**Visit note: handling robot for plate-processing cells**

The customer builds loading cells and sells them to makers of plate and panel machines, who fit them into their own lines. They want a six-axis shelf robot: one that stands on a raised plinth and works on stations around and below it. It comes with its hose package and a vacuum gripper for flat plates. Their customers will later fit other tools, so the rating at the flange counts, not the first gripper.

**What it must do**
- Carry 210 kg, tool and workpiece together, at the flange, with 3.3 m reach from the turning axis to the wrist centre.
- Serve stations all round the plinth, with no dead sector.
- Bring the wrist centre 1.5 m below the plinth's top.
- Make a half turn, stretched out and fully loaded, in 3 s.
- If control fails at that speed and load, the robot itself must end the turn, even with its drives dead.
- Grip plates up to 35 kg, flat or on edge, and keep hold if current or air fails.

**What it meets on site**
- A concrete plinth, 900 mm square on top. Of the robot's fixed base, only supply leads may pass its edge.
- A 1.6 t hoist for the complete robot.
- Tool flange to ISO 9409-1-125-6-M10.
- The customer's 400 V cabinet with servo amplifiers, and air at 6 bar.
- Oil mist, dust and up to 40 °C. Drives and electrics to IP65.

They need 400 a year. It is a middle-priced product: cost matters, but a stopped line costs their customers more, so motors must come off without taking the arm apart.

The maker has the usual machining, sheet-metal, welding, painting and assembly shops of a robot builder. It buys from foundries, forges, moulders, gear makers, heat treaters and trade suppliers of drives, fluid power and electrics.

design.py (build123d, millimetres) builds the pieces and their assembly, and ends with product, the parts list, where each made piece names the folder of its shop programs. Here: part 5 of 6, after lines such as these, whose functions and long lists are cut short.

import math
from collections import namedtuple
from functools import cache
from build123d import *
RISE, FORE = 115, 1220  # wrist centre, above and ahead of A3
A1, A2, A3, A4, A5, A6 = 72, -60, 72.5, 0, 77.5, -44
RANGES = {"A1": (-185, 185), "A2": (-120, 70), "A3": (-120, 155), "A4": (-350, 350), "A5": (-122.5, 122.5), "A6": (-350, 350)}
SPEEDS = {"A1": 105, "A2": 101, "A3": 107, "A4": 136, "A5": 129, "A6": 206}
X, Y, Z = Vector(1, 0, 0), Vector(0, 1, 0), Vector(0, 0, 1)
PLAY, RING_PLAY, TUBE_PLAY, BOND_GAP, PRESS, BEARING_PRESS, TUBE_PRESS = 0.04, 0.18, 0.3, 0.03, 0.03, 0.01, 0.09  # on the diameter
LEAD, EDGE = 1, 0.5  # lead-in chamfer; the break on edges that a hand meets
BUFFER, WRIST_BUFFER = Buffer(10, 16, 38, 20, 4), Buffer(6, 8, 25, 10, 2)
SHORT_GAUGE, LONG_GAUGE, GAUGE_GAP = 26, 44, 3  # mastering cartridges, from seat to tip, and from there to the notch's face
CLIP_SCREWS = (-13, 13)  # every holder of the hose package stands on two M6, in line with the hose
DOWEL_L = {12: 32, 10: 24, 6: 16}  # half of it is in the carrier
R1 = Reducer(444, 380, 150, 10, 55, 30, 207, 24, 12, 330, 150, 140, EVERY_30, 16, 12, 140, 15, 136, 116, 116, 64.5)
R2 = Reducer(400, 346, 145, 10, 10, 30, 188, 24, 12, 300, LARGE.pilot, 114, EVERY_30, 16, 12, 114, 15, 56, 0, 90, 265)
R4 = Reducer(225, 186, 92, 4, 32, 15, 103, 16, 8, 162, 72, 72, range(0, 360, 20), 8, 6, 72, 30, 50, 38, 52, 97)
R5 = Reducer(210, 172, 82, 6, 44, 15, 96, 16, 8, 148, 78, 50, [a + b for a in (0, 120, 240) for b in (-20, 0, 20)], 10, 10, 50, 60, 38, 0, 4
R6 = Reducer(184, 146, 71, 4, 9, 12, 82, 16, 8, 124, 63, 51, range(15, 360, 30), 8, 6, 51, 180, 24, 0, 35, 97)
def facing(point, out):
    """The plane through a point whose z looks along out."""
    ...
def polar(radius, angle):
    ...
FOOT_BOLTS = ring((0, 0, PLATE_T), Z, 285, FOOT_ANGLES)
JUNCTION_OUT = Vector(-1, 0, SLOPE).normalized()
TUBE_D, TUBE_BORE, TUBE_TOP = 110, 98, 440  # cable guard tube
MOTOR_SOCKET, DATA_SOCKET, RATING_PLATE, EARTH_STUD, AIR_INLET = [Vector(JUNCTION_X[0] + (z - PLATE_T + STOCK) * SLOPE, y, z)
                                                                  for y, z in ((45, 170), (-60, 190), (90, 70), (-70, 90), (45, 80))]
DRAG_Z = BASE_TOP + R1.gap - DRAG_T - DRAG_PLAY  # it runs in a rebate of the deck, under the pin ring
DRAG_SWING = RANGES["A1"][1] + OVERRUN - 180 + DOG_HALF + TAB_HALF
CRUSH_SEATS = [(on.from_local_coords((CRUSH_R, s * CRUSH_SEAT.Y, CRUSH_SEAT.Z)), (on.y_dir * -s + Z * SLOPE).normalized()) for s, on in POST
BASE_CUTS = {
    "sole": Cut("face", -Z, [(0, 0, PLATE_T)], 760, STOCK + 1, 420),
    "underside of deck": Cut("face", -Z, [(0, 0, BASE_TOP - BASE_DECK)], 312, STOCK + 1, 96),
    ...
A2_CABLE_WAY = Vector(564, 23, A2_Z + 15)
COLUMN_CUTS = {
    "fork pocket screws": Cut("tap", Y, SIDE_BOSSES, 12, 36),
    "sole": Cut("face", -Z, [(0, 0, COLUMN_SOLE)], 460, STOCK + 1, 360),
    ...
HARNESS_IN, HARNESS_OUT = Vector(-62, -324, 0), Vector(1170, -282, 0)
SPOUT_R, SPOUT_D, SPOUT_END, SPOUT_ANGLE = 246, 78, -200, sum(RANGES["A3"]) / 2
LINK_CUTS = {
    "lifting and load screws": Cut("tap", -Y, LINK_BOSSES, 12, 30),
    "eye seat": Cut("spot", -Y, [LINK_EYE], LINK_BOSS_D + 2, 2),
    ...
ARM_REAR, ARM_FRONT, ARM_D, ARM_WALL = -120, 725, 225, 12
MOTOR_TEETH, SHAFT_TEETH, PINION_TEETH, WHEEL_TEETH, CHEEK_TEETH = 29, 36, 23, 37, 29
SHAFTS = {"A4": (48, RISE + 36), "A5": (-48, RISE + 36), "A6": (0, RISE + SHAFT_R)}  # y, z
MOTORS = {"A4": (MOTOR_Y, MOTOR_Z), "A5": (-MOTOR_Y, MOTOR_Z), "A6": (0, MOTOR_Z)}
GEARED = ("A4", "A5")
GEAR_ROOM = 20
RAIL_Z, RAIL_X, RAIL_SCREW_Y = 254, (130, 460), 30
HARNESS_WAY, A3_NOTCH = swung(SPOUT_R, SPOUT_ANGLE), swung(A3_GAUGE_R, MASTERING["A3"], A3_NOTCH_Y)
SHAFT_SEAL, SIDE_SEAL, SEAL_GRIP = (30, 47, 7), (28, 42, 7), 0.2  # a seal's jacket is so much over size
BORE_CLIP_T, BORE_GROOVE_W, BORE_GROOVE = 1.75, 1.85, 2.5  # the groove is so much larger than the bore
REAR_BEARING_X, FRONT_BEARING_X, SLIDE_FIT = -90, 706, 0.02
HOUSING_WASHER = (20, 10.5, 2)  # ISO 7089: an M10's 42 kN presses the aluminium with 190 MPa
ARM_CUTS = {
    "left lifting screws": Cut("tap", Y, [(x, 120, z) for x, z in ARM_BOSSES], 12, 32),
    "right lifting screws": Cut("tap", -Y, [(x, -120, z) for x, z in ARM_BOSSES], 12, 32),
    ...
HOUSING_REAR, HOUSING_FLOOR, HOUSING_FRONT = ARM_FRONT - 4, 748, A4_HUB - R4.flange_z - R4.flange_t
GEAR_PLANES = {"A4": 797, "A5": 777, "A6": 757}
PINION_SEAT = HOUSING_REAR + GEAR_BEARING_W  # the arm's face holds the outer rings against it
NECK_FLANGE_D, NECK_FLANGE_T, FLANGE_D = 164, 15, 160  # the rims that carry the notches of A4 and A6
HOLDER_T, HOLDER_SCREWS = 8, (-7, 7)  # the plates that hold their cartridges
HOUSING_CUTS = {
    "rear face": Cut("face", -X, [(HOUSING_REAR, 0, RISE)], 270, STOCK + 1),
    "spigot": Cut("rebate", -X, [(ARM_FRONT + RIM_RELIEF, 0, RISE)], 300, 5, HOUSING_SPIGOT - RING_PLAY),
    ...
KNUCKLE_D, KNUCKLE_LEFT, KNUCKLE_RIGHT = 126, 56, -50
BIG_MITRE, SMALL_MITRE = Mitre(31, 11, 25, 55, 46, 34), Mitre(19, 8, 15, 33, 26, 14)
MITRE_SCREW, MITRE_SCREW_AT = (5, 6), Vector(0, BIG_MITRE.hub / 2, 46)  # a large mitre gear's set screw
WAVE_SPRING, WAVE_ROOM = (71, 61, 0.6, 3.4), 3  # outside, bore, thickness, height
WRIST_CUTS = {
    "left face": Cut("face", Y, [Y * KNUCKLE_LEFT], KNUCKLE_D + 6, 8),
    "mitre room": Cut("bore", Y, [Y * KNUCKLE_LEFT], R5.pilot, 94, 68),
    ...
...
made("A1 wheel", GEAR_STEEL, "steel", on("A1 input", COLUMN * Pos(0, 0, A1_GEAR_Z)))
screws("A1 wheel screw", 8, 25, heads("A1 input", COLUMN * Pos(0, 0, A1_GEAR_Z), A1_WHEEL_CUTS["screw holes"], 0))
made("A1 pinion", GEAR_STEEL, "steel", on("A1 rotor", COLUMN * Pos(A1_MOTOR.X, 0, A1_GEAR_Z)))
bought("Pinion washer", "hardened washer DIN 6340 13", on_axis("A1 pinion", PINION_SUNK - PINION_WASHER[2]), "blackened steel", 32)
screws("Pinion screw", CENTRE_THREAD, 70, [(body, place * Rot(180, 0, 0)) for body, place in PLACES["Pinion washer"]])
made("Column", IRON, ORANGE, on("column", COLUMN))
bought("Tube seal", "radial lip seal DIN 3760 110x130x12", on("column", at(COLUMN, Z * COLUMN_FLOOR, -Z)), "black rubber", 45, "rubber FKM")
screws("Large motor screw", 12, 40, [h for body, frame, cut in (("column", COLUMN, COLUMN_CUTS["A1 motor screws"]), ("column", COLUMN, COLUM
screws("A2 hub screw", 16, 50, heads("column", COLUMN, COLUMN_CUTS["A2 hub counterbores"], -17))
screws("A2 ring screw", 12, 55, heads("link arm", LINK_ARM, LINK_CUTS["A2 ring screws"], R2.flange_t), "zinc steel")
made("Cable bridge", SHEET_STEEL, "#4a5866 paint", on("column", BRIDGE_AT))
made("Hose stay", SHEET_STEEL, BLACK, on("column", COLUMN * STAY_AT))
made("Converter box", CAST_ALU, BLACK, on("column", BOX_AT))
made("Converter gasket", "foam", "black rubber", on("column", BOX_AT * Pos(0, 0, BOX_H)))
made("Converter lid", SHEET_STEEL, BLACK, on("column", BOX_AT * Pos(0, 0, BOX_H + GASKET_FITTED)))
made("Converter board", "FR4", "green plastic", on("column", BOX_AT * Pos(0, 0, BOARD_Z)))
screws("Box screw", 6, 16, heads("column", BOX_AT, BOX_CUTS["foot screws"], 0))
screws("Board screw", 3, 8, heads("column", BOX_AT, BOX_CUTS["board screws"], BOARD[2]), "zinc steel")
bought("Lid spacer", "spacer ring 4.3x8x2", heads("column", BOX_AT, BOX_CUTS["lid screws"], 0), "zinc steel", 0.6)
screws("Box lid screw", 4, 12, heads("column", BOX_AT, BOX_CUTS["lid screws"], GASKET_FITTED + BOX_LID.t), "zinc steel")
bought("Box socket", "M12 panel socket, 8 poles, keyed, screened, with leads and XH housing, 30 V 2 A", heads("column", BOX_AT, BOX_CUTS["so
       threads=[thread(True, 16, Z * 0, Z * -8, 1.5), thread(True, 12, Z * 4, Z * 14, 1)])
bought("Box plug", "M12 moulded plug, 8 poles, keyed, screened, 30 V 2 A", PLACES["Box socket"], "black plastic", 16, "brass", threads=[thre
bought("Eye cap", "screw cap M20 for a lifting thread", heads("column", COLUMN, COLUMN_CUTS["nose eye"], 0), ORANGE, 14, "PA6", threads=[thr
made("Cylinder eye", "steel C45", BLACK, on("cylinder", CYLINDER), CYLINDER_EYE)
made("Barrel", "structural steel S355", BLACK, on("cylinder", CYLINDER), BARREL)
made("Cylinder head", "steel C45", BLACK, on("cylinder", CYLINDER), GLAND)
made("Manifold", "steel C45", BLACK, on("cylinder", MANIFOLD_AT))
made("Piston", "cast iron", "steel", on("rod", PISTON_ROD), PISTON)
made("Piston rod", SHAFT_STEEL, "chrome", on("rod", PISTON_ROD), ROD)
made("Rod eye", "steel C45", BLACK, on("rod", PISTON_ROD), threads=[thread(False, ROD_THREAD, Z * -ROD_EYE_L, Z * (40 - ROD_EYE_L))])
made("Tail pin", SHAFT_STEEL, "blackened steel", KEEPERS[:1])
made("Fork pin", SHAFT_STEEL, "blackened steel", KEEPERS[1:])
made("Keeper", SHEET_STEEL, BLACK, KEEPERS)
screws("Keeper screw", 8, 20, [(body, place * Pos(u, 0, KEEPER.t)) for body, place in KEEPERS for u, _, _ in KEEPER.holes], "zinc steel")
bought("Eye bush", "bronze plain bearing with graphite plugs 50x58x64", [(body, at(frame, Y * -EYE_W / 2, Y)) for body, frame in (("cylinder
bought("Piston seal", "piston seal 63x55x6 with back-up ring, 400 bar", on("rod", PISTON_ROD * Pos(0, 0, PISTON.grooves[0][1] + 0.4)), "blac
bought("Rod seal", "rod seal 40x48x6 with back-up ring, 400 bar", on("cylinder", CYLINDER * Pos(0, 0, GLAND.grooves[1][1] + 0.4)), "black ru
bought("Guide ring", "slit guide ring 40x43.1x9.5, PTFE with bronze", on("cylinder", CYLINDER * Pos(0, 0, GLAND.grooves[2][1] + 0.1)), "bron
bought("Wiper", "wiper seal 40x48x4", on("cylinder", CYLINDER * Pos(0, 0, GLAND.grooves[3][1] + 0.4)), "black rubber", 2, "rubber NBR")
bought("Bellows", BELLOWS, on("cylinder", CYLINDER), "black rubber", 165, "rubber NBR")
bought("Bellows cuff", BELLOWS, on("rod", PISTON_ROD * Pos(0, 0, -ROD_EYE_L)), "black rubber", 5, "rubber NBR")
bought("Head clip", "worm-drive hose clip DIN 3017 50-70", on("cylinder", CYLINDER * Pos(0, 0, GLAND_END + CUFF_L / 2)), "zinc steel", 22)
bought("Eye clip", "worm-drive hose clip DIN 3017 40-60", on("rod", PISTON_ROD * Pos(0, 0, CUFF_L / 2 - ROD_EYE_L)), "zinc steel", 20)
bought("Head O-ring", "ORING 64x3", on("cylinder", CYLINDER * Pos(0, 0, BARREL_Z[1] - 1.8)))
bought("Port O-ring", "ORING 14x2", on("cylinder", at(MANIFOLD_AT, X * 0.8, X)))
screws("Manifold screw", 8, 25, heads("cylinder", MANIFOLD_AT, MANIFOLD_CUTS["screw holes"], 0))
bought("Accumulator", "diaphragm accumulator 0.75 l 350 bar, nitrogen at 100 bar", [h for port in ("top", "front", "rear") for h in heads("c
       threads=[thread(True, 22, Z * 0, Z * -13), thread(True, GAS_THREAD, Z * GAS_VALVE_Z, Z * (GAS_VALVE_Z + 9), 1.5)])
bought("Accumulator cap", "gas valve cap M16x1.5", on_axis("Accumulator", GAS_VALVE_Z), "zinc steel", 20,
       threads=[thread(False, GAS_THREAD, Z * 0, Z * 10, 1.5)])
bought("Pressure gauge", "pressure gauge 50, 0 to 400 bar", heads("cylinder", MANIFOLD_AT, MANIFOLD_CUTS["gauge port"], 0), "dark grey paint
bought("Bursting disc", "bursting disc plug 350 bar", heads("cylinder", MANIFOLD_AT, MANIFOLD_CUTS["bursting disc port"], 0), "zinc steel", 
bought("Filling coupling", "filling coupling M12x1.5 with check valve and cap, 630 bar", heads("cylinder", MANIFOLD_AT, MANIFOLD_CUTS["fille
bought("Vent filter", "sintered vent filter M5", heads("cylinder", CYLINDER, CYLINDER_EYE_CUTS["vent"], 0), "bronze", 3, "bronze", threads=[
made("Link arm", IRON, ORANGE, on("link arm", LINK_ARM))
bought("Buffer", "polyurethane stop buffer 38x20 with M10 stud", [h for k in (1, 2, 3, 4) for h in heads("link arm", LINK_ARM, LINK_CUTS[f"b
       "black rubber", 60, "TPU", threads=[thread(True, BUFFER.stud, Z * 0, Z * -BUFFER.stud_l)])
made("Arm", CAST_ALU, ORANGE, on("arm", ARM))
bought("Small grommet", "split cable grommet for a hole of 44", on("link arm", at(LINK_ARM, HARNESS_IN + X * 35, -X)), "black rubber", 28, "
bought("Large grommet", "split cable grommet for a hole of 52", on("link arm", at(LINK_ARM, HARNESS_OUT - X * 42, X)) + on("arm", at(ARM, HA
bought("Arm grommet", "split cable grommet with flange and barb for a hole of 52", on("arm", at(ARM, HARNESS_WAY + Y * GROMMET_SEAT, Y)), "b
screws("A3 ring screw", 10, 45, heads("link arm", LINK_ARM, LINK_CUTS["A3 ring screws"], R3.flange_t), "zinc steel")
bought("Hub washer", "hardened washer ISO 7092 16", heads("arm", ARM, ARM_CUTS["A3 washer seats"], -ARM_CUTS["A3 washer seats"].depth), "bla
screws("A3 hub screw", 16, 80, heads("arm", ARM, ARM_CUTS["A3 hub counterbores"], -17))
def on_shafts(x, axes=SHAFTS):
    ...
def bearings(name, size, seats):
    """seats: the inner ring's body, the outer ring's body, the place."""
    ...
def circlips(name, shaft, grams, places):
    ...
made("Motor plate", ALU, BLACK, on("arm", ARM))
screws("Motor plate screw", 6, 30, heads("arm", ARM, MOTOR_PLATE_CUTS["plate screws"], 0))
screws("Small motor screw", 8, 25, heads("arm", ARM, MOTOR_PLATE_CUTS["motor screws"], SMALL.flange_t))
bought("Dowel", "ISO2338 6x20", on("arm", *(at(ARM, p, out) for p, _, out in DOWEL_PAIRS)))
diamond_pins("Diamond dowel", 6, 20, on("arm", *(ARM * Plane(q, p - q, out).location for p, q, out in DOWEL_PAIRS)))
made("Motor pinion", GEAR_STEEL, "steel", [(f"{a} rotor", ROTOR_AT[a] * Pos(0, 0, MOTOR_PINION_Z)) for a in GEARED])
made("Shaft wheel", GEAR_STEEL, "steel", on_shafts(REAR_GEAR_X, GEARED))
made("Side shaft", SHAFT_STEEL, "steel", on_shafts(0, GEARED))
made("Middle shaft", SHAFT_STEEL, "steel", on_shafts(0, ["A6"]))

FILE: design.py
made("Sleeve", GEAR_STEEL, "steel", [(body, place * Rot(180, 0, 0)) for body, place in on_shafts(FRONT_MOUTH)] + on_shafts(REAR_MOUTH, ["A6"]))
bought("Spline O-ring", "ORING 17x1.8", on_shafts(PINION_TIP + sum(SPLINE_GROOVE[1:]) / 2) + on_shafts(MOTOR_TIP - sum(SPLINE_GROOVE[1:]) / 2, ["A6"]))
# Only the inner rings are pressed, which takes 8 microns from a clearance of 13 to 28
for name, size, x, axes in (("Shaft bearing", "6004", REAR_BEARING_X, GEARED), ("Middle bearing", "6906", REAR_BEARING_X, ["A6"]), ("Front bearing", "6805", FRONT_BEARING_X, SHAFTS)):
    bearings(name, size, [(body, "arm", place) for body, place in on_shafts(x, axes)])
for seal, clip, (shaft, bore, width), axes in (("Shaft seal", "Middle circlip", SHAFT_SEAL, ["A6"]), ("Side seal", "Side circlip", SIDE_SEAL, GEARED)):
    bought(seal, f"radial lip seal DIN 3760 {shaft}x{bore}x{width}", on("arm", *(at(ARM, (ARM_REAR + GEAR_ROOM + LEAD + width, *SHAFTS[a]), -X) for a in axes)), "black rubber", 11, "rubber FKM")
    bought(clip, f"retaining clip DIN 472 {bore}x{BORE_CLIP_T}", on("arm", *(at(ARM, (REAR_BEARING_X, *SHAFTS[a]), -X) for a in axes)), "blackened steel", 6, "spring steel", flexible=True)
made("Wrist housing", CAST_ALU, ORANGE, on("arm", ARM))
bought("Housing washer", "hardened washer ISO 7089 10", heads("arm", ARM, ARM_CUTS["housing screws"], HOUSING_FLOOR - HOUSING_REAR), "blackened steel", 3.6)
screws("Housing screw", 10, 50, heads("arm", ARM, ARM_CUTS["housing screws"], HOUSING_FLOOR - HOUSING_REAR + HOUSING_WASHER[2]))
for axis, body in (("A4", "A4 input"), ("A5", "A5 tube"), ("A6", "A6 core shaft")):
    made(f"{axis} pinion shaft", GEAR_STEEL, "steel", on_shafts(PINION_SEAT, [axis]))
    made(f"{axis} wheel", GEAR_STEEL, "steel", on(body, at(ARM, (GEAR_PLANES[axis], 0, RISE), X, WHEEL_TURN[axis])))
bearings("Gear bearing", "3204", [(body, "arm", place) for body, place in on_shafts(HOUSING_REAR)] + [(body, "swing", place) for body, place in zip(CHEEK_BODIES, CHEEK_AT)])
circlips("Circlip", 20, 1.4, on_shafts(HOUSING_REAR))
circlips("Pinion circlip", SPLINE.tip, 1.1, PLACES["Motor pinion"])
for name, wheel, grams in (("Wheel circlip", "Shaft wheel", 0.8), ("A4 circlip", "A4 wheel", 7.6), ("A5 circlip", "A5 wheel", 3.3)):
    circlips(name, GEARS[wheel].bore, grams, on_axis(wheel, CLIP_END))

# Wrist
made("Wrist body", IRON, ORANGE, on("wrist", WRIST))
screws("A4 ring screw", 8, 35, heads("arm", ARM, HOUSING_CUTS["A4 ring screws"], R4.flange_t), "zinc steel")
screws("A4 hub screw", 8, 30, on("wrist", *(at(WRIST, p + X * NECK_FLANGE_T, X) for p in WRIST_CUTS["A4 hub screws"].points)), "zinc steel")
made("A5 tube", SHAFT_STEEL, "steel", on("A5 tube", TUBE_AT))
made("Core shaft", SHAFT_STEEL, "steel", on("A6 core shaft", CORE_AT))
bearings("Tube bearing", "6207", [("A5 tube", "wrist", at(WRIST, X * x, X)) for x in TUBE_BEARINGS])
bought("Wave spring", "wave spring washer 71x61x0.6 for a 72 bearing, 200 N", on("wrist", at(WRIST, X * (WAVE_ROOM / 2 - BIG_MITRE.back), X)), "blackened steel", 5, "spring steel", flexible=True)
# Both rings of the core shaft's bearings turn under the load, so both are pressed; the C3 clearance leaves room for that
bearings("Core bearing", "6802", [("A6 core shaft", "A5 tube", at(WRIST, X * TUBE_REAR, X))])
bearings("Mitre bearing", "6902", [("A6 core shaft", "A5 tube", at(WRIST, X * MITRE_BEARING_X, X))])
bought("Large mitre gear", "mitre gear m2 z31, hardened, bore 34 H7 with keyway 5", [("A5 tube", TUBE_AT * Rot(180, 0, 0)), ("A5 input", at(WRIST, X * 0, Y))], "steel", 235,
       threads=[thread(False, MITRE_SCREW[0], MITRE_SCREW_AT, MITRE_SCREW_AT - Y * MITRE_SCREW[1])])
bought("Mitre screw", "ISO4026 M{}x{}".format(*MITRE_SCREW), [(body, at(place, MITRE_SCREW_AT - Y * BOND_GAP / 2, Y)) for body, place in PLACES["Large mitre gear"]], "blackened steel")
bought("Small mitre gear", "mitre gear m2 z19, hardened, bore 14 H7 with keyway 5", [("A6 core shaft", CORE_AT * Rot(180, 0, 0)), ("A6 pivot shaft", at(SWING, X * 0, -Y)),
       ("A6 cross shaft", at(SWING, CHEEK_AXES[2], -Y)), ("A6 input", at(SWING, CHEEK_AXES[2], X, -90))], "steel", 65)
circlips("A6 circlip", A6_END.shaft, 0.6, on_axis("Small mitre gear", SMALL_MITRE.toe) + on_axis("A6 wheel", CLIP_END))
bought("Thrust shim", "ground shim ring 15x19x1", on("A6 core shaft", CORE_AT * Pos(0, 0, TUBE_FRONT)), "steel", 0.5)
SMALL_KEYS = [*[(body, place, SIDE_END) for body, place in on_shafts(WHEEL_KEY, GEARED)], *[("A5 tube", TUBE_AT * Pos(0, 0, z), end) for z, end in zip(TUBE_KEYS, TUBE_ENDS)],
              *[("A6 core shaft", CORE_AT * Pos(0, 0, z), A6_END) for z in CORE_KEYS], *[(CHEEK_BODIES[k], CHEEK_AT[k] * Pos(0, 0, CROSS_KEY), A6_END) for k in (0, 2)]]
bought("Small key", "parallel key DIN 6885 A 5x5x12", [(body, place * Pos((end.shaft - A6_END.shaft) / 2, 0, 0)) for body, place, end in SMALL_KEYS], "steel", 2)
bought("Knuckle seal", "radial lip seal DIN 3760 42x55x7", on("wrist", at(WRIST, Y * (KNUCKLE_RIGHT + LEAD), Y)), "black rubber", 12, "rubber FKM")
made("Swing housing", CAST_ALU, ORANGE, on("swing", SWING))
bought("Wrist buffer", "polyurethane stop buffer 25x10 with M6 stud", [h for k in (1, 2) for h in heads("swing", SWING, SWING_CUTS[f"buffer {k}"], 0)], "black rubber", 14, "TPU",
       threads=[thread(True, WRIST_BUFFER.stud, Z * 0, Z * -WRIST_BUFFER.stud_l)])
screws("A5 hub screw", 10, 70, heads("wrist", WRIST, WRIST_CUTS["A5 hub screws"], A5_HUB_GRIP))
screws("A5 ring screw", 8, 35, heads("swing", SWING, SWING_CUTS["A5 ring screws"], R5.flange_t))
screws("A6 ring screw", 8, 30, heads("swing", SWING, SWING_CUTS["A6 ring screws"], R6.flange_t), "zinc steel")
made("Cross shaft", SHAFT_STEEL, "steel", list(zip(CHEEK_BODIES, CHEEK_AT))[::2])
made("Idler shaft", SHAFT_STEEL, "steel", on(CHEEK_BODIES[1], CHEEK_AT[1]))
made("Cheek gear", GEAR_STEEL, "steel", [(body, place * Pos(0, 0, 39) * Rot(180, 0, 0)) for body, place in zip(CHEEK_BODIES, CHEEK_AT)])
bought("Short key", "parallel key DIN 6885 A 6x6x14", [(body, place * Pos(0, 0, CHEEK_KEY)) for body, place in zip(CHEEK_BODIES, CHEEK_AT)], "steel", 4)
bought("End washer", "washer ISO 7093 8", [(body, place * Pos(0, 0, 39)) for body, place in zip(CHEEK_BODIES, CHEEK_AT)], "zinc steel", 6)
screws("End screw", 8, 16, [(body, place * Pos(0, 0, 41)) for body, place in zip(CHEEK_BODIES, CHEEK_AT)])
made("Retainer", SHEET_STEEL, "zinc steel", on("swing", at(SWING, Y * CHEEK_FLOOR, -Y)))
screws("Retainer screw", 4, 10, heads("swing", SWING, SWING_CUTS["retainer screws"], RETAINER.t))
DOME_AT = at(SWING, Y * CHEEK_OUT, Y)
made("Dome", ALU, ORANGE, on("swing", DOME_AT))
made("Gear cover", CAST_ALU, ORANGE, on("swing", SWING))
screws("Cover screw", 5, 16, heads("swing", SWING, SWING_CUTS["dome screws"], DOME_SEAT) + heads("swing", SWING, SWING_CUTS["cover screws"], 6))
# A1 is filled in the column's floor up to the plug in its side, and drained through the base. The motor gears' room has a plug on each side of the arm.
# A2 to A6 and the cheek gears have a plug each: the robot turns it upward for filling, and downward, or to a suction tube, for draining.
for name, finish, places in (("Oil plug", "zinc steel", heads("arm", ARM, HOUSING_CUTS["oil plug"], 0) + heads("swing", DOME_AT, DOME_CUTS["oil plug"], 0)),
                             ("Painted oil plug", ORANGE, heads("column", COLUMN, COLUMN_CUTS["oil plug"], 0) + heads("link arm", LINK_ARM, LINK_CUTS["oil plugs"], 0))):
    bought(name, "magnetic screw plug DIN 908 M18x1.5", places, finish, 32, threads=[thread(True, 18, Z * 0, Z * -11)])
bought("Taper plug", "taper screw plug DIN 906 M12x1.5", [h for body, frame, cut, sunk in (
    ("base", BASE, BASE_CUTS["drain"], 3), ("column", COLUMN, COLUMN_CUTS["oil filler"], 0), ("arm", ARM, ARM_CUTS["grease filler"], 2), ("arm", ARM, ARM_CUTS["grease outlet"], 2),
    ("swing", SWING, SWING_CUTS["A6 oil port"], 0), ("swing", SWING, GEAR_COVER_CUTS["grease port"], 0)) for h in heads(body, frame, cut, -sunk)], ORANGE, 6, threads=[thread(True, 12, Z * 0, Z * -8, 1.5)])
bought("A6 end cap", f"gearbox end cap {END_CAP_D:g}x{PILOT_L}, steel cased in rubber", on("flange", at(FLANGE, X * A6_HUB, X)), "black rubber", 14, "rubber NBR")
made("Tool flange", SHAFT_STEEL, "steel", on("flange", TOOL * Pos(0, 0, -FLANGE_T)))

screws("A6 hub screw", 8, 20, heads("flange", TOOL * Pos(0, 0, -FLANGE_T), FLANGE_CUTS["hub screws"], 0))

# Gripper, for plates up to 35 kg: its 50 openings hold 1360 N at 0.6 bar of vacuum, twice what such a plate needs on edge.
# To let go, the valve shuts the ejectors' air and opens the blow-off, which fills each pad's 3.5 l in about a second. The blow-off ports' check valves open at 1.5 bar, so vacuum can't open them.
made("Gripper spacer", ALU, BLUE_GREY, on("flange", TOOL))
made("Gripper plate", ALU, BLUE_GREY, on("flange", GRIPPER_AT))
diamond_pins("Tool pin", 10, 20, on("flange", TOOL * Pos(FLANGE_CIRCLE / 2, 0, -11)))
screws("Tool screw", 10, 30, on("flange", *(TOOL * Pos(p + Z * SPACER_TOP) for p in SPACER_CUTS["tool screws"].points)))
screws("Spacer screw", 8, 40, heads("flange", GRIPPER_AT, GRIPPER_CUTS["counterbores"], -11))
SUCTION_PAD = "vacuum area gripper 270x300 with ejector, non-return valve, blow-off port with check valve, vacuum switch 24 V and foam mat, 6 bar"
bought("Suction pad", SUCTION_PAD, on("flange", *(GRIPPER_AT * Rot(0, 0, turn) * Pos(PAD_X, 0, GRIPPER[2]) for turn in (0, 180))), BLACK, 3400, "aluminium",
       threads=[thread(False, SILENCER_THREAD, PAD_EXHAUST, PAD_EXHAUST - Y * 9, 1)])
bought("Pad silencer", "sintered exhaust silencer M10x1", [(body, at(place, PAD_EXHAUST, Y)) for body, place in PLACES["Suction pad"]], "aluminium", 8, "aluminium",
       threads=[thread(True, SILENCER_THREAD, Z * 0, Z * -8, 1)])
bought("Spacer gland", "elbow cable gland M25x1.5, brass", on("flange", at(TOOL, AIR_WAY, Y)), BLUE_GREY, 150, "brass", threads=[thread(True, 25, Z * 0, Z * -8)])
for name, grams in (("Wrist clamp foot", 105), ("Wrist clamp cap", 65)):
    bought(name, "two-shell wrist clamp for a line of 16, with trumpet and a foot for a tube of 160, 1000 N", on("flange", TOOL), BLUE_GREY, grams, "aluminium")
screws("Wrist clamp screw", 5, 50, heads("flange", TOOL, SPACER_CUTS["clamp screws"], CLAMP_TOP - FLANGE_D / 2))
bought("Cord eye", "swaged eye for a wire rope of 2, 2400 N", heads("flange", TOOL, SPACER_CUTS["cord screw"], 0), "steel", 5)
screws("Cord screw", 6, 10, heads("flange", TOOL, SPACER_CUTS["cord screw"], 2))
screws("Pad screw", 8, 25, heads("flange", GRIPPER_AT, GRIPPER_CUTS["pad screws"], 10))

# Hose package
made("Rail", SHEET_STEEL, BLACK, on("arm", RAIL_AT))
made("Guide bar", SHAFT_STEEL, "chrome", on("arm", at(ARM, BAR_SEAT + Y * GUIDE_D / 2, X)))
screws("Guide bar screw", 8, 30, on("arm", *(at(ARM, BAR_SEAT + Vector(x, GUIDE_GRIP, 0), Y) for x in GUIDE_SCREWS)))
made("Loop stay", SHEET_STEEL, "zinc steel", on("arm", ARM * LOOP_STAY_AT))
made("Guard", "structural steel S355", "#b9bcc0 paint", on("arm", GUARD_AT))
bought("Air valve", "2 x 3/2 solenoid valve 24 V 2 W, 10 bar, suction normally open, blow-off normally shut, with push-in fittings", on("arm", GUARD_AT * Pos(0, 0, GUARD.t)), BLACK, 450, "aluminium")
screws("Valve screw", 5, 40, on("arm", *(GUARD_AT * Pos(u, v, GUARD.t + VALVE[2]) for u, v in VALVE_SCREWS)))
screws("Bracket screw", 8, 16, heads("column", COLUMN, COLUMN_CUTS["bridge screws"], BRIDGE.t) + heads("arm", ARM, ARM_CUTS["guard screws"], GUARD.t)
       + heads("column", COLUMN, COLUMN_CUTS["rim bracket screws"], RIM_BRACKET.t))
screws("Stay screw", 8, 20, heads("column", COLUMN, COLUMN_CUTS["stay screws"], HOSE_STAY.t) + heads("arm", ARM, ARM_CUTS["rail screws"], RAIL.t) + heads("arm", ARM, ARM_CUTS["stay screws"], CLAMP_STAY.t))
SADDLE_AT = on("arm", *(ARM * Pos(x, 0, RAIL_Z + RAIL.t) for x in SADDLES))
bought("Hose holder", "hose clip for 70 outside, with toggle latch", HOLDERS, "black plastic", 190, "PA6")
bought("Hose guide", "sliding hose clip for 70 outside, with toggle latch", on("arm", ARM * LOOP_HOLDER), "#56626e plastic", 190, "PA6")
bought("Saddle", "tube clip for 100 outside, with toggle latch", SADDLE_AT, "black plastic", 420, "PA6")
bought("Harness clip", "cable clip for a bundle of 38, with toggle latch", on("column", COLUMN * CLIP_AT), "black plastic", 70, "PA6")
CLIPS = [(name, body, place) for piece in ("Hose holder", "Hose guide", "Saddle", "Harness clip") for name, (body, place) in zip(names(piece), PLACES[piece])]
bought("Holder bush", "flanged compression limiter 6.4x10x8", [(body, place * Pos(x, 0, 0)) for _, body, place in CLIPS for x in CLIP_SCREWS], "zinc steel", 4.3)
screws("Holder screw", 6, 20, on_axis("Holder bush", CLAMP_FLOOR + LIMITER_T), "zinc steel")
screws("Loop stay screw", 8, 16, on("arm", *(at(ARM, (-4, y, RAIL_Z + RAIL.t)) for y in LOOP_SCREWS)))
made("Spring tube", "aluminium 6063-T6", BLACK, on("arm", RETRACTOR))
made("Front tube", "aluminium 6063-T6", BLACK, on("arm", RETRACTOR))
for name in ("Rear ring", "Middle ring"):
    made(name, ALU, BLACK, on("arm", RETRACTOR))
made("Front ring", ACETAL, "black plastic", on("arm", RETRACTOR))
bought("Set screw", "ISO4026 M6x12", on("arm", *(at(RETRACTOR, cut.out * (SPRING_TUBE[0] / 2 + 12) + Z * cut.points[0].Z, cut.out) for cut in REAR_RING_CUTS.values())), "blackened steel")
screws("Front ring screw", 5, 16, [h for cut in FRONT_TUBE_CUTS.values() for h in heads("arm", RETRACTOR, cut, 0)])  # tightened to 1 N m only
# The hose ends in a collar that slides in the front tube, so that it is only ever pulled straight. The strain cord of the gripper's line runs from that collar through the
# wrist clamp to an eye on the spacer; tubes, leads and gland carry no pull. It draws the hose out by up to 350, which the loops on both sides of the guide give, against
# 75 to 208 N, or 300 at the wrist with the trumpet's friction. Programs keep the turns of A4 and A6 within 300 degrees between them. Here the hose stays in
made("Retractor spring", "spring steel", "steel", on("arm", RETRACTOR * Pos(0, 0, SPRING_SEAT)))
bought("Spring seat", "split spring holder clip for 70 outside", on("arm", RETRACTOR * Pos(0, 0, SPRING_SEAT)), "black plastic", 80, "PA6")
bought("Hose collar", "split end collar clip for 70 outside, with a seat for a cord's swaged nipple", on("arm", RETRACTOR * Pos(0, 0, HOSE_TIP)), "black plastic", 80, "PA6")
for name, body, frame, grams in (("Shoulder hose", "column", COLUMN, 700), ("Link hose", "link arm", LINK_ARM, 1500), ("Hose loop", "arm", ARM, 4200)):
    bought(name, f"corrugated polyurethane hose, 58 inside and 70 outside, with its lines, the length on the {body}", on(body, frame), HOSE_GREY, grams, "TPU")
bought("Rim hose", "corrugated polyurethane hose, 38 inside and 48 outside, with its lines", on("column", COLUMN), HOSE_GREY, 600, "TPU")
bought("Hose adapter", "split adapter clip for hoses of 70 and 48 outside", on("column", at(COLUMN, HOSE_JOINT, X)), "black plastic", 50, "PA6")
made("Clamp stay", SHEET_STEEL, "zinc steel", on("arm", ARM * CLAMP_STAY_AT))
# The rim clamp takes the lower hose's weight and A1's twist, and keeps it clear of the rim and the counterbalance
made("Rim bracket", SHEET_STEEL, "zinc steel", on("column", COLUMN * RIM_BRACKET_AT))
for name, grams in (("Rim clamp foot", 115), ("Rim clamp cap", 65)):
    bought(name, "two-shell hose clamp for 48 outside, bright aluminium", on("column", COLUMN * RIM_CLAMP_AT), "aluminium", grams, "aluminium")
screws("Rim clamp screw", 6, 45, on("column", *(COLUMN * RIM_CLAMP_AT * Pos(0, y, RIM_CLAMP_H + RIM_LUGS[2]) for y in RIM_CLAMP_SCREWS)), "zinc steel")
bought("Hose band", "worm-drive hose clip DIN 3017 32-50", on("column", at(COLUMN, HOSE_CREST, CREST_WAY)), "zinc steel", 18)

# A1's stop, and the mastering cartridges of all six axes
made("Drag ring", WEAR_STEEL, ORANGE, on("drag ring", at(BASE, Z * DRAG_Z)))
made("Stop dog", SHAFT_STEEL, ORANGE, on("column", DOG_AT))
bought("Dog dowel", "hardened dowel pin ISO 8734 12 m6 x 32", heads("column", DOG_AT, DOG_CUTS["dowel holes"], -DOWEL_L[R1.dowel] / 2), "steel", 28)
made("A4 gauge holder", SHEET_STEEL, ORANGE, on("arm", A4_HOLDER_AT))
made("A6 gauge holder", SHEET_STEEL, ORANGE, on("swing", A6_HOLDER_AT))
made("Crush tube", SHEET_STEEL, ORANGE, on("base", *(at(BASE, *seat) for seat in CRUSH_SEATS)))

screws("Gauge holder screw", 5, 16, heads("arm", ARM, HOUSING_CUTS["holder screws"], HOLDER_T) + heads("swing", SWING, SWING_CUTS["holder screws"], HOLDER_T))
for name, reach, places in (
        ("Zero cartridge", SHORT_GAUGE, heads("column", COLUMN, COLUMN_CUTS["A2 gauge"], 0) + heads("link arm", LINK_ARM, LINK_CUTS["A3 gauge"], 0)
         + heads("swing", SWING, SWING_CUTS["A5 gauge"], 0) + on("swing", A6_HOLDER_AT * Pos(A6_HOLDER.tapped[0][0], 0, HOLDER_T))),
        ("Long zero cartridge", LONG_GAUGE, heads("column", COLUMN, COLUMN_CUTS["A1 gauge"], 0) + on("arm", A4_HOLDER_AT * Pos(A4_HOLDER.tapped[0][0], 0, HOLDER_T)))):
    bought(name, f"mastering gauge cartridge M8x{reach} with cap", places, "blackened steel", 18, threads=[thread(True, 8, Z * 0, Z * -16)])


# ---------------------------------------------------------------- joints and gearing
def hinge(name, carrier, place, direction=Z, body=None, **more):
    return {"name": name, "type": "hinge", "on": carrier, "moves": body or name, "at": list(place.position), "axis": list(way(place, direction)), **more}


def follows(follower, driver, ratio, *between, **more):
    return {"follows": follower, "drive": driver, "ratio": ratio, "between": between, **more}


LINKS = ("base", "column", "link arm", "arm", "wrist", "swing", "flange")
# The ranges are the controller's; A1, A2, A3 and A5 meet their stops 2.5 degrees further on
JOINTS = [
    *[hinge(axis, LINKS[k], place, direction, LINKS[k + 1], range=[limit - pose for limit in RANGES[axis]])
      for k, (axis, pose, place, direction) in enumerate(zip(RANGES, (A1, A2, A3, A4, A5, A6), (c[4] for c in REDUCER_AT.values()), (Z, -Z, -Z, -Z, Z, -Z)))],
    *[hinge(f"{axis} rotor", body, place) for axis, (_, body, place) in MOTOR_AT.items()],
    *[hinge(f"{axis} input", body, REDUCER_AT[axis][2]) for axis, body in (("A1", "column"), ("A4", "arm"), ("A5", "wrist"), ("A6", "swing"))],
    *[hinge(body, "arm", place, -Z) for body, place in on_shafts(PINION_SEAT, GEARED)],
    *[hinge(body, "wrist", WRIST * Pos(TUBE_FRONT, 0, 0), -X) for body in ("A5 tube", "A6 core shaft")],
    *[hinge(body, "swing", place) for body, place in zip(CHEEK_BODIES, CHEEK_AT)],
    hinge("drag ring", "base", at(BASE, Z * DRAG_Z), range=[-DRAG_SWING, DRAG_SWING]),
    hinge("cylinder", "column", CYLINDER, Y),
    hinge("rod", "cylinder", CYLINDER * Pos(0, 0, GLAND_END), type="slide"),
]
WHEELS, SIDE_STAGE, A1_STAGE = WHEEL_TEETH / PINION_TEETH, SHAFT_TEETH / MOTOR_TEETH, A1_WHEEL_TEETH / A1_PINION_TEETH
# The wrist is a differential: the A5 motor also turns with A4, and the A6 motor with A4 and A5. Each couple and each "with" names one driver only
COUPLES = [
    *[follows(PLACES[f"{axis} input shaft"][0][0], axis, r.ratio, f"{axis} input shaft-1", f"{axis} {'pin ring' if r in (R2, R5) else 'carrier'}-1", unit=True) for axis, (r, *_) in REDUCER_AT.items()],
    follows("A1 rotor", "A1 input", -A1_STAGE, "A1 pinion-1", "A1 wheel-1"),
    follows("A4 shaft", "A4 input", -WHEELS, "A4 pinion shaft-1", "A4 wheel-1"),
    follows("A4 rotor", "A4 shaft", -SIDE_STAGE, "Motor pinion-1", "Shaft wheel-1"),
    follows("A5 tube", "A5 input", -1, "Large mitre gear-1", "Large mitre gear-2"),
    follows("A5 shaft", "A5 tube", -WHEELS, "A5 pinion shaft-1", "A5 wheel-1"),
    follows("A5 rotor", "A5 shaft", -SIDE_STAGE, "Motor pinion-2", "Shaft wheel-2"),
    follows("A6 cross shaft", "A6 input", 1, "Small mitre gear-3", "Small mitre gear-4"),
    follows("A6 idler", "A6 cross shaft", -1, "Cheek gear-2", "Cheek gear-3"),
    follows("A6 pivot shaft", "A6 idler", -1, "Cheek gear-1", "Cheek gear-2"),
    follows("A6 core shaft", "A6 pivot shaft", -1, "Small mitre gear-1", "Small mitre gear-2"),
    follows("A6 rotor", "A6 core shaft", -WHEELS, "A6 pinion shaft-1", "A6 wheel-1"),
]
# The lower of what the reducer bears and what the motor gives through the gearing at 80% (30 and 85 N m, 8.5 and 25 N m)
TORQUES = {"A1": (3900, 9800), "A2": (6300, 17500), "A3": (4900, 12250), "A4": (1200, 3000), "A5": (1200, 3000), "A6": (600, 1500)}
DRIVES = [{"joint": axis, "by": [f"{'Large' if k < 3 else 'Small'} motor {part}-{k % 3 + 1}" for part in ("stator", "rotor")], "rated": rated, "peak": peak, "speed": SPEEDS[axis], "brake": True,
           **({"with": f"A{k}"} if k > 3 else {})} for k, (axis, (rated, peak)) in enumerate(TORQUES.items())]
PINION_SHAFTS, DRIVE_SHAFTS, CHEEK_SHAFTS = [f"{a} pinion shaft-1" for a in SHAFTS], [*names("Side shaft"), "Middle shaft-1"], ["Cross shaft-1", "Idler shaft-1", "Cross shaft-2"]
PRESSED = [
    ("Guard tube-1", "Base-1"), ("Locator-1", "Floor plate-1"), ("Diamond locator-1", "Floor plate-1"), ("Tube seal-1", "Column-1"), ("Knuckle seal-1", "Wrist body-1"),
    ("Eye bush-1", "Cylinder eye-1"), ("Eye bush-2", "Rod eye-1"), *zip(names("Dowel") + names("Diamond dowel"), ["Arm-1"] * 4), ("Tool pin-1", "Tool flange-1"),
    *zip(names("Crush tube"), ["Base-1"] * 2), *zip(names("Dog dowel"), ["Stop dog-1"] * 3),
    *[(cap, "Floor plate-1") for cap in names("Anchor cap")], *[(bush, CLIPS[k // 2][0]) for k, bush in enumerate(names("Holder bush"))],
    *zip(names("Shaft bearing inner ring"), DRIVE_SHAFTS), *zip(names("Front bearing inner ring") + names("Middle bearing inner ring"), names("Sleeve")), *zip(names("Side seal"), ["Arm-1"] * 2),
    *zip(names("Gear bearing inner ring"), PINION_SHAFTS + CHEEK_SHAFTS), *zip(names("Gear bearing outer ring"), ["Wrist housing-1"] * 3 + ["Swing housing-1"] * 3),
    *zip(names("Tube bearing inner ring"), ["A5 tube-1"] * 2), ("Shaft seal-1", "Arm-1"), ("A6 end cap-1", "A6 carrier-1"),
    *zip(names("Hub dowel") + names("Wrist dowel"), ["Base-1", "Column-1", "Arm-1", "Wrist body-1", "Tool flange-1"]),
    *[(f"{name} bearing {side} ring-1", seat) for name in ("Core", "Mitre") for side, seat in (("inner", "Core shaft-1"), ("outer", "A5 tube-1"))],
    *zip(names("Short key"), CHEEK_SHAFTS), *zip(names("Small key"), [*names("Side shaft"), *["A5 tube-1"] * 2, *["Core shaft-1"] * 2, *names("Cross shaft")]),
    *zip(names("Sleeve"), [*DRIVE_SHAFTS, "Middle shaft-1"]), ("Bellows-1", "Cylinder head-1"), ("Bellows cuff-1", "Rod eye-1"),
    *zip(names("Tube grommet"), ["Guard tube-1"] * 2), ("Small grommet-1", "Link arm-1"), ("Large grommet-1", "Link arm-1"), ("Large grommet-2", "Arm-1"), ("Arm grommet-1", "Arm-1"),
]
# Each is keyed or splined, and kept on by a circlip or set screw. Retaining compound takes up its play: a press would load the small bearings and close their seats
BONDED_ON = [*zip(names("Motor pinion"), names("Small motor rotor")), ("A4 wheel-1", "A4 input shaft-1"), ("A5 wheel-1", "A5 tube-1"), ("A6 wheel-1", "Core shaft-1"), *zip(names("Shaft wheel"), DRIVE_SHAFTS),
             *zip(names("Large mitre gear"), ["A5 tube-1", "A5 input shaft-1"]), *zip(names("Small mitre gear"), ["Core shaft-1", *names("Cross shaft"), "A6 input shaft-1"])]
STUCK_ON = [("Rating plate-1", "Base-1"), ("Knuckle dowel-1", "Wrist body-1")]  # the pin is set in retaining compound: it goes in after the swing housing, where no press reaches
WELDED = [("Middle ring-1", "Spring tube-1"), ("Middle ring-1", "Front tube-1")]  # TIG fillets all round
CLAMPED = [*zip(names("Saddle"), ["Spring tube-1"] * 2), *[(clip, "Hose loop-1") for clip in ("Hose holder-4", "Spring seat-1", "Hose collar-1")],
           ("Hose holder-1", "Shoulder hose-1"), ("Hose adapter-1", "Shoulder hose-1"), *[(clip, "Link hose-1") for clip in names("Hose holder", 2, 3)],
           *[(clip, "Rim hose-1") for clip in ("Rim clamp cap-1", "Hose adapter-1", "Hose band-1")], ("Head clip-1", "Bellows-1"), ("Eye clip-1", "Bellows cuff-1")]


# ---------------------------------------------------------------- order of assembly
def put(what, frame=None, direction=Z, travel=120, **more):
    what = [what] if isinstance(what, str) and what not in PLACES else names(what) if isinstance(what, str) else what
    return {"put": what, **({"from": list(way(frame, direction)), "travel": travel} if frame else {}), **more}


def each(piece, *numbers, direction=Z, travel=40):
    """One step a copy, each along its own axis."""
    return [put(name, PLACES[piece][int(name.rpartition("-")[2]) - 1][1], direction, travel) for name in names(piece, *numbers)]


def small_keys(*numbers):
    return each("Small key", *numbers, direction=X, travel=8)


def group(name, frame, direction, travel, *steps):
    return [{"group": name, "steps": steps}, put("@" + name, frame, direction, travel)]


def reducer(axis):
    return [n for part in ("pin ring", "lip seal", "O-ring", "carrier", "main bearing", "cycloid disc", "crank", "input shaft") for n in names(f"{axis} {part}")]


def dowel(axis):
    """The diamond pin goes into the piece that the carrier is screwed to."""
    return put(DOWEL_OF[axis], REDUCER_AT[axis][2], Z, 30)


def servo(size, k):
    parts = [f"{size} motor {part}-{k}" for part in ("housing", "stator", "rotor", "seal", "brake", "resolver")] + [f"Motor rating plate-{k}"] * (size == "Large")
    return parts + names(f"{size} motor bearing", 2 * k - 1, 2 * k) + four(f"{size} motor cover screw", k)


def bearing(name, k):
    return [f"{name} inner ring-{k}", f"{name} outer ring-{k}"]


def four(piece, k):
    return names(piece)[4 * k - 4:4 * k]


CHEEK_ENDS = [[*small_keys(7), put("Small mitre gear-2", SWING, Y), put("A6 circlip-2", SWING, Y)], [], [*small_keys(8), put("Small mitre gear-3", SWING, Y), put("A6 circlip-3", SWING, Y)]]
ORDER = [
    put("Floor plate"), put("Anchor cap", BASE), put("Locator", BASE), put("Diamond locator", BASE),
    *group("turntable", BASE, Z, 100,
           put("Base"), dowel("A1"), *group("guard tube", BASE, Z, 300, put("Guard tube"), put("Tube O-ring", BASE, -Z, 20)), *each("Crush tube", travel=20), put("Drag ring", BASE, Z, 300),
           *group("column", COLUMN, Z, 500,
                  put(reducer("A1")), put("A1 wheel", COLUMN), put("A1 wheel screw", COLUMN), *group("column casting", COLUMN, Z, 200, put("Column"), dowel("A2")), put("A1 ring screw", COLUMN, -Z),
                  *group("dog", COLUMN, -Z, 120, put("Stop dog"), put("Dog dowel", COLUMN, Z, 30)), put("Dog screw", COLUMN, -Z)),
           put("A1 hub screw", BASE, -Z, 200), put("Tube seal", COLUMN, Z, 400), *each("Tube grommet")),
    put("Earth lug-2", COLUMN, Z, 300), put("Column earth screw", COLUMN, Z, 300),
    *[put(name, path=[list(Z * 60), list(way(BASE, p.X, p.Y, 0) * 900)]) for name, p in zip(names("Foot bolt"), FOOT_BOLTS)],
    *group("A1 motor", COLUMN, Z, 450, put(servo("Large", 1)), *[put(piece, COLUMN, -Z) for piece in ("A1 pinion", "Pinion washer", "Pinion screw")]),
    put(four("Large motor screw", 1), COLUMN, Z, 350),
    *group("link arm", COLUMN, -Y, 450,
           put("Link arm"), put(reducer("A2"), LINK_ARM, Y, 200), put("A2 ring screw", LINK_ARM, Y), put(reducer("A3"), LINK_ARM, Y, 200), put("A3 ring screw", LINK_ARM, Y),
           *each("Buffer", 1, 2, 3, 4), *each("Small grommet", travel=70)),
    put("A2 hub screw", COLUMN, Y, 300), put(servo("Large", 2), COLUMN, Y, 350), put(four("Large motor screw", 2), COLUMN, Y, 350),
    *group("arm casting", ARM, Y, 300, put("Arm"), dowel("A3"), *each("Dowel"), *each("Diamond dowel")), put("Hub washer", ARM, Y, 300), put("A3 hub screw", ARM, Y, 300),
    put(servo("Large", 3), ARM, Y, 300), put(four("Large motor screw", 3), ARM, Y, 350), *each("Large grommet", travel=50), *each("Arm grommet"),
    # The drive shafts go in from behind while the arm's front is open; each is backed up at its rear end while its front bearing is pressed on.
    *group("middle shaft", ARM, -X, 900, put("Middle shaft"), put("Sleeve-3", ARM, X), put("Sleeve-4", ARM, -X), put(bearing("Middle bearing", 1), ARM, -X)),
    *[step for k in (1, 2) for step in
      group(f"side shaft {k}", ARM, -X, 900, put(f"Side shaft-{k}"), put(bearing("Shaft bearing", k), ARM, -X), *small_keys(k), put(f"Sleeve-{k}", ARM, X))],
    *[put(piece, ARM, -X) for piece in ("Middle circlip", "Side circlip", "Shaft seal", "Side seal", "Shaft wheel", "Wheel circlip")], *[put(bearing("Front bearing", k), ARM, X) for k in (1, 2, 3)],
    # The pinions' tails enter the greased sleeves in sight, and are turned from the open front until their splines go in.
    *group("wrist housing", ARM, X, 120,
           put("Wrist housing"), *[step for k in (1, 2, 3) for step in
                                   (put(bearing("Gear bearing", k), ARM, -X), put(PINION_SHAFTS[k - 1], ARM, X, 200), put(f"Circlip-{k}", ARM, -X), put(f"Spline O-ring-{k}", ARM, -X))]),
    put("Housing washer", ARM, X, 200), put("Housing screw", ARM, X, 200),
    put("Motor plate", ARM, -X), put("Motor plate screw", ARM, -X),
    *[step for k in (1, 2) for step in group(f"wrist motor {k}", ARM, -X, 120, put(servo("Small", k)), put(f"Motor pinion-{k}", ARM, X), put(f"Pinion circlip-{k}", ARM, X))],
    *group("wrist motor 3", ARM, -X, 320, put(servo("Small", 3)), put("Spline O-ring-4", ARM, X)), put("Small motor screw", ARM, -X, 300),
    *group("wrist", ARM, X, 200,
           put("Wrist body"), dowel("A4"), put("Knuckle seal", WRIST, -Y),
           *group("wrist shafts", WRIST, -X, 350,
                  put("A5 tube"), put(bearing("Tube bearing", 1), WRIST, -X, 200), put(bearing("Tube bearing", 2), WRIST, X), put(bearing("Core bearing", 1), WRIST, -X),
                  put("Core shaft", WRIST, X, 480), put(bearing("Mitre bearing", 1), WRIST, X), put("Thrust shim", WRIST, X), *small_keys(4, 6),
                  put("Wave spring", WRIST, X), put("Large mitre gear-1", WRIST, X), *each("Mitre screw", 1), put("Small mitre gear-1", WRIST, X), put("A6 circlip-1", WRIST, X)),
           put(reducer("A4"), WRIST, -X, 200),
           *[put(name, path=[list(way(WRIST, X) * 60), list(way(WRIST, 0, p.Y, p.Z) * 120)]) for name, p in zip(names("A4 hub screw"), WRIST_CUTS["A4 hub screws"].points)],
           put("A4 wheel", WRIST, -X), put("A4 circlip", WRIST, -X), *small_keys(3, 5), *[put(piece, WRIST, -X) for piece in ("A5 wheel", "A5 circlip", "A6 wheel", "A6 circlip-5")]),
    put("A4 ring screw", ARM, X),
    put("Swing housing", SWING, X, 200), *each("Wrist buffer", travel=15), dowel("A5"),
    *group("A5 reducer", SWING, Y, 200, put(reducer("A5")), put("Large mitre gear-2", SWING, -Y), *each("Mitre screw", 2)),
    put("A5 hub screw", SWING, Y), put("A5 ring screw", SWING, Y), put("Dome", SWING, Y), put(names("Cover screw")[:6], SWING, Y),
    *[step for k, (shaft, inner) in enumerate(zip(CHEEK_SHAFTS, CHEEK_ENDS), 1) for step in
      group(f"cheek shaft {k}", SWING, -Y, 150, put(shaft), put(bearing("Gear bearing", k + 3), SWING, -Y), put(f"Short key-{k}", SWING, X, 10), *inner)],
    put("Retainer", SWING, -Y), put("Retainer screw", SWING, -Y), *[put(gear, SWING, -Y) for gear in names("Cheek gear")],
    put("End washer", SWING, -Y), put("End screw", SWING, -Y), put("Gear cover", SWING, -Y), put(names("Cover screw")[6:], SWING, -Y),
    *group("A6 reducer", SWING, X, 150, put(reducer("A6")), put("A6 end cap", SWING, X, 20), put("Small mitre gear-4", SWING, -X), put("A6 circlip-4", SWING, -X)),
    put("A6 ring screw", SWING, X), *group("tool flange", TOOL, Z, 120, put("Tool flange"), dowel("A6"), put("Tool pin", TOOL)), put("A6 hub screw", TOOL),
    *[put(piece, TOOL, Z, 240) for piece in ("Gripper spacer", "Tool screw", "Gripper plate", "Spacer screw", "Suction pad", "Pad screw")], *each("Pad silencer", travel=30),
    *[put(piece, TOOL, Y, 60) for piece in ("Cord eye", "Cord screw", "Spacer gland", "Wrist clamp foot", "Wrist clamp cap", "Wrist clamp screw")],
    put("A4 gauge holder", ARM), put("A6 gauge holder", SWING, -Y),
    *[step for piece in ("Gauge holder screw", "Zero cartridge", "Long zero cartridge", "Oil plug", "Painted oil plug", "Taper plug", "Eye cap") for step in each(piece, travel=46)],
    {"group": "counterbalance", "steps": [
        put("Barrel"),
        *group("rod", CYLINDER, Z, 520, put("Piston rod"), put("Piston", CYLINDER, -Z), put("Piston seal", CYLINDER, -Z)),
        *group("head", CYLINDER, Z, 320, put("Cylinder head"), put("Guide ring", CYLINDER), put("Rod seal", CYLINDER), put("Wiper", CYLINDER), put("Head O-ring", CYLINDER, -Z)),
        *group("bellows", CYLINDER, Z, 220, put(["Bellows-1", "Bellows cuff-1"]), put("Head clip", CYLINDER, -Z, 20), put("Eye clip", CYLINDER, Z, 20)),
        put("Rod eye", CYLINDER), put("Cylinder eye", CYLINDER, -Z), put("Eye bush", CYLINDER, Y),
        put("Port O-ring", CYLINDER, X), put("Manifold", CYLINDER, X), put("Manifold screw", CYLINDER, X),
        *[step for piece in ("Vent filter", "Bursting disc", "Filling coupling", "Pressure gauge") for step in each(piece, travel=120)],
        *each("Accumulator", travel=120), *each("Accumulator cap", travel=20)]},
    put("@counterbalance", path=[list(Z * 60), list(way(LINK_ARM, Z) * 100), list(way(COLUMN, -Y) * 300)]),
    put("Tail pin", COLUMN, -Y, 420), put("Fork pin", COLUMN, -Y, 220), put("Keeper-1", COLUMN, Y), put("Keeper-2", COLUMN, -Y),
    put(names("Keeper screw")[:3], COLUMN, Y), put(names("Keeper screw")[3:], COLUMN, -Y),
    *group("converter box", COLUMN, Z, 120, put("Converter box"), put("Box socket", COLUMN, BOX_OUT, 30)),
    put("Box screw", COLUMN), put("Converter board", COLUMN), put("Board screw", COLUMN), put("Box plug", COLUMN, BOX_OUT, 30),
    put("Converter gasket", COLUMN), put("Lid spacer", COLUMN), put("Converter lid", COLUMN), put("Box lid screw", COLUMN), put("Cable bridge", COLUMN), put(names("Bracket screw", 1, 2), COLUMN),
    put("Hose stay", COLUMN, -Y), put(names("Stay screw", 1, 2), COLUMN, -Y), put("Rim bracket", COLUMN), put(names("Bracket screw", 5, 6), COLUMN, -Y),
    *[put(plug, path=[list(way(COLUMN, Y) * 12), list(Z * 250)]) for plug in ("Power plug-1", "Signal plug-1")],
    *each("Power plug", 2, 3, travel=12), *each("Motor plug", travel=12), *each("Signal plug", travel=12)[1:],
    *[put(piece, BASE, JUNCTION_OUT) for piece in ("Rating plate", "Motor connector", "Connector screw", "Data connector", "Air coupling", "Earth screw")],
    *each("Earth lug", 1, travel=20), *each("Earth nut", travel=20), put("Junction lid", BASE, -X), put("Junction lid screw", BASE, Z, 20), put("Lead clip", BASE), put("Lead clip screw", BASE),
    put("Guard", ARM, Y, 300), put(names("Bracket screw", 3, 4), ARM, Y), put("Air valve", ARM, Y), put("Valve screw", ARM, Y),
    *group("rail", ARM, Z, 200, put("Rail"), put("Loop stay", ARM, -Z), put("Loop stay screw", ARM), put("Guide bar", ARM, Y), put("Guide bar screw", ARM, Y)),
    put(names("Stay screw")[2:6], ARM), put("Clamp stay", ARM, -Y), put(names("Stay screw")[6:], ARM, -Y),
    *[step for k, (clip, _, place) in enumerate(CLIPS, 1) for step in (put(clip, place, Z, 30), *(put(names(piece, 2 * k - 1, 2 * k), place) for piece in ("Holder bush", "Holder screw")))],
    *group("retractor", ARM, X, 700, put("Spring tube"), put("Middle ring", ARM, X), put("Front tube", ARM, X)),
    put("Retractor spring", ARM, -X, 700), put("Spring seat", ARM, -X, 200), put("Rear ring", ARM, -X), *each("Set screw", travel=16),
    put("Hose loop", in_place="threaded"), put("Hose collar", ARM, X, 450), put("Front ring", ARM, X), *each("Front ring screw", travel=20),
    put("Link hose", in_place="threaded"), put("Shoulder hose", COLUMN, X, 80), put("Hose adapter", COLUMN, -X, 40),
    *each("Rim clamp foot"), put("Rim hose", in_place="threaded"), *each("Rim clamp cap"), *each("Rim clamp screw", travel=50), *each("Hose band", direction=-Z, travel=20),
]


# ---------------------------------------------------------------- harness
FRAMES = dict(zip(LINKS, (BASE, COLUMN, LINK_ARM, ARM, WRIST, SWING, FLANGE)))


def via(body, *stops):
    """Points of a cable's way on one link: (x, y, z, and the way it runs there)."""
    return [(body, spot(FRAMES[body], *s[:3]), way(FRAMES[body], *s[3:])) for s in stops]


def beside(stops, u, v):
    """The same way, a little to the side, for cables that run together."""
    side, out = Vector(0.3, 0.5, 0.8), []
    for body, point, direction in stops:
        side = (side - direction * side.dot(direction)).normalized()
        out.append((body, point + side * u + direction.cross(side) * v, direction))
    return out


def cable(d, stops, finish="black rubber"):
    return {"d": d, "finish": finish, "through": [[body, list(point), list(direction)] for body, point, direction in stops]}


def into_plug(axis, k):
    d, place = PLUG_AT[axis][k]
    return [(MOTOR_AT[axis][1], spot(place, PLUGS[d][1], 0, PLUGS[d][0]), way(place, -X))]


def from_box(k, out=BOX_PLUG_END, sense=1):
    return [("column", spot(BOX_AT, BOX_SOCKETS[k] + BOX_OUT * out), way(BOX_AT, BOX_OUT * sense))]


def in_box(k):
    """A socket's own leads, from the board."""
    return [("column", spot(BOX_AT, *BOARD_PLUGS[k], BOARD_Z + 3), way(BOX_AT, Z))] + from_box(k, -6)


def up_a1(start, x, y):
    """From a connector on the junction box, through the base and up the guard tube."""
    return via("base", (*start, 1, 0, 0), (-275, start.Y * 0.4 + y, 125, 0.3, -0.1, -1), (-200, y, 72 - x * 0.6, 1, 0, 0), (-80, y, 72 - x * 0.6, 1, 0, 0), (x, y, 170, 0, 0, 1), (x, y, TUBE_TOP, 0, 0, 1))


SLACK = [(170 + 160 * k, -310 + 4 * k, -66 * (-1) ** k, 1, 0, 0) for k in range(6)]  # waves in the link arm, which the swing of A2 and A3 draws out
TRUNK = (via("column", (-75, -105, 672, -0.1, -1, 0.2), (-70, -290, 640, 0.1, -0.7, -0.7), *[(*(CLIP_EYE + X * s), 1, 0, 0) for s in (-30, 30)], (300, -365, 380, 1, 0, 0))
         + via("link arm", (-170, -324, 20, 1, 0, -0.3), (*HARNESS_IN, 1, 0, 0), (30, -324, 0, 1, 0, 0), *SLACK, (1100, -282, 0, 1, 0, 0), (1190, -282, 0, 1, 0, 0), (1330, -338, -40, 0.8, -0.4, -0.5))
         + via("arm", (170, -320, 45, 0.8, 0.5, 0.3), (*(HARNESS_WAY + Y * (SPOUT_END - 6)), 0, 1, 0), (*(HARNESS_WAY + Y * 128), 0, 1, 0)))


def to_motor(axis, k):
    """From the top of the guard tube, or from the converter box, to a motor's power (0) or resolver (1) plug."""
    if axis == "A1":
        return via("column", *([(60, 90, 785, 1, 0.3, 0)] if k else [(-55, 30, 640, -0.1, 0.4, 1), (25, 112, 755, 1, 0.4, 0.1)])) + into_plug(axis, k)
    if axis == "A2":
        return via("column", (70, 150, 550 - 14 * k, 0.8, 0.5, 0), (300, 150, 560 - 14 * k, 1, -0.3, 0.1), (*(A2_CABLE_WAY + Vector(0, 11 + 20 * k, 10 - 30 * k)), 1, 0, 0)) + into_plug(axis, k)
    side = polar(15, 54 + 26 * int(axis[1])) if k else polar(10, 270) if axis == "A3" else polar(12.5, 129 + 54 * int(axis[1]))
    if axis == "A3":
        return beside(TRUNK, *side) + via("arm", (222 + 8 * k, 188 + 14 * k, 18 - 8 * k, -0.15, 0, -1)) + into_plug(axis, k)
    turn = via("arm", (-168 - 10 * k, min(MOTORS[axis][0] + 70, 160), 84, -0.4, -1, 0))
    flat = via("arm", *[(x, 100 + 20 * int(axis[1]) + 10 * k, 102, -1, 0, 0) for x in (120, -110)])  # side by side between the A3 motor and the guard
    return beside(TRUNK, *side) + flat + turn + into_plug(axis, k)


def from_lug(k, sense):
    body, place = LUG_AT[k]
    return [(body, spot(place, LUG_MOUTH), way(place, X * sense))]


def into_hose(start, y):
    """From a fitting on the junction box to the hose's lower end."""
    return via("base", (*start, 1, 0, 0), (-270, start.Y / 2, 70, 0.7, 0, -0.7), (-90, HOSE_FOOT.Y + y, 36, 1, 0, 0), (*(HOSE_FOOT + Y * y), 0, 0, 1))


def hose_end(body, stop):
    return via(body, (*stop[0], *stop[1]))


def on_tool(*stops):
    return [("flange", spot(TOOL, point), way(TOOL, direction)) for point, direction in stops]


def to_pad(s, y):
    """From the spacer's gland to a pad's ejector, blow-off port or vacuum switch."""
    return on_tool((AIR_WAY + Vector(s * 3.5, -8, y / 7), -Y), *[(Vector(s * PAD_PORT_X, s * y, SPACER_L + z), Z) for z in (-10, GRIPPER[2] - PAD_PORT_L)])


GRIPPER_LINE = (via("arm", *[(x, 0, RETRACTOR_Z, 1, 0, 0) for x in (HOSE_TIP, OUTLET - FLARE_R)], (1160, -100, 270, 0.4, -0.55, -0.8), (1260, -170, 70, 0.4, 0, -1))
                + on_tool((Vector(0, LINE_R + 30, -45), Z - Y / 2), *[(Vector(0, LINE_R, z), Z) for z in (CLAMP_MOUTH + 20, AIR_WAY.Z - ELBOW_L / 2)]))
STRAIN_CORD = on_tool((Vector(0, LINE_R - 6, CLAMP_Z[1]), Z - Y), (facing(CORD_EYE, Y).from_local_coords(CORD_MOUTH), Z - Y))
HOSE_FOOT = Vector(-6, -12, 110)
VALVE_FACE = spot(ARM.inverse() * GUARD_AT, *VALVE_AT, GUARD.t + VALVE[2])
DATA_LEAD = up_a1(DATA_SOCKET + X * 12, *polar(38, 150))
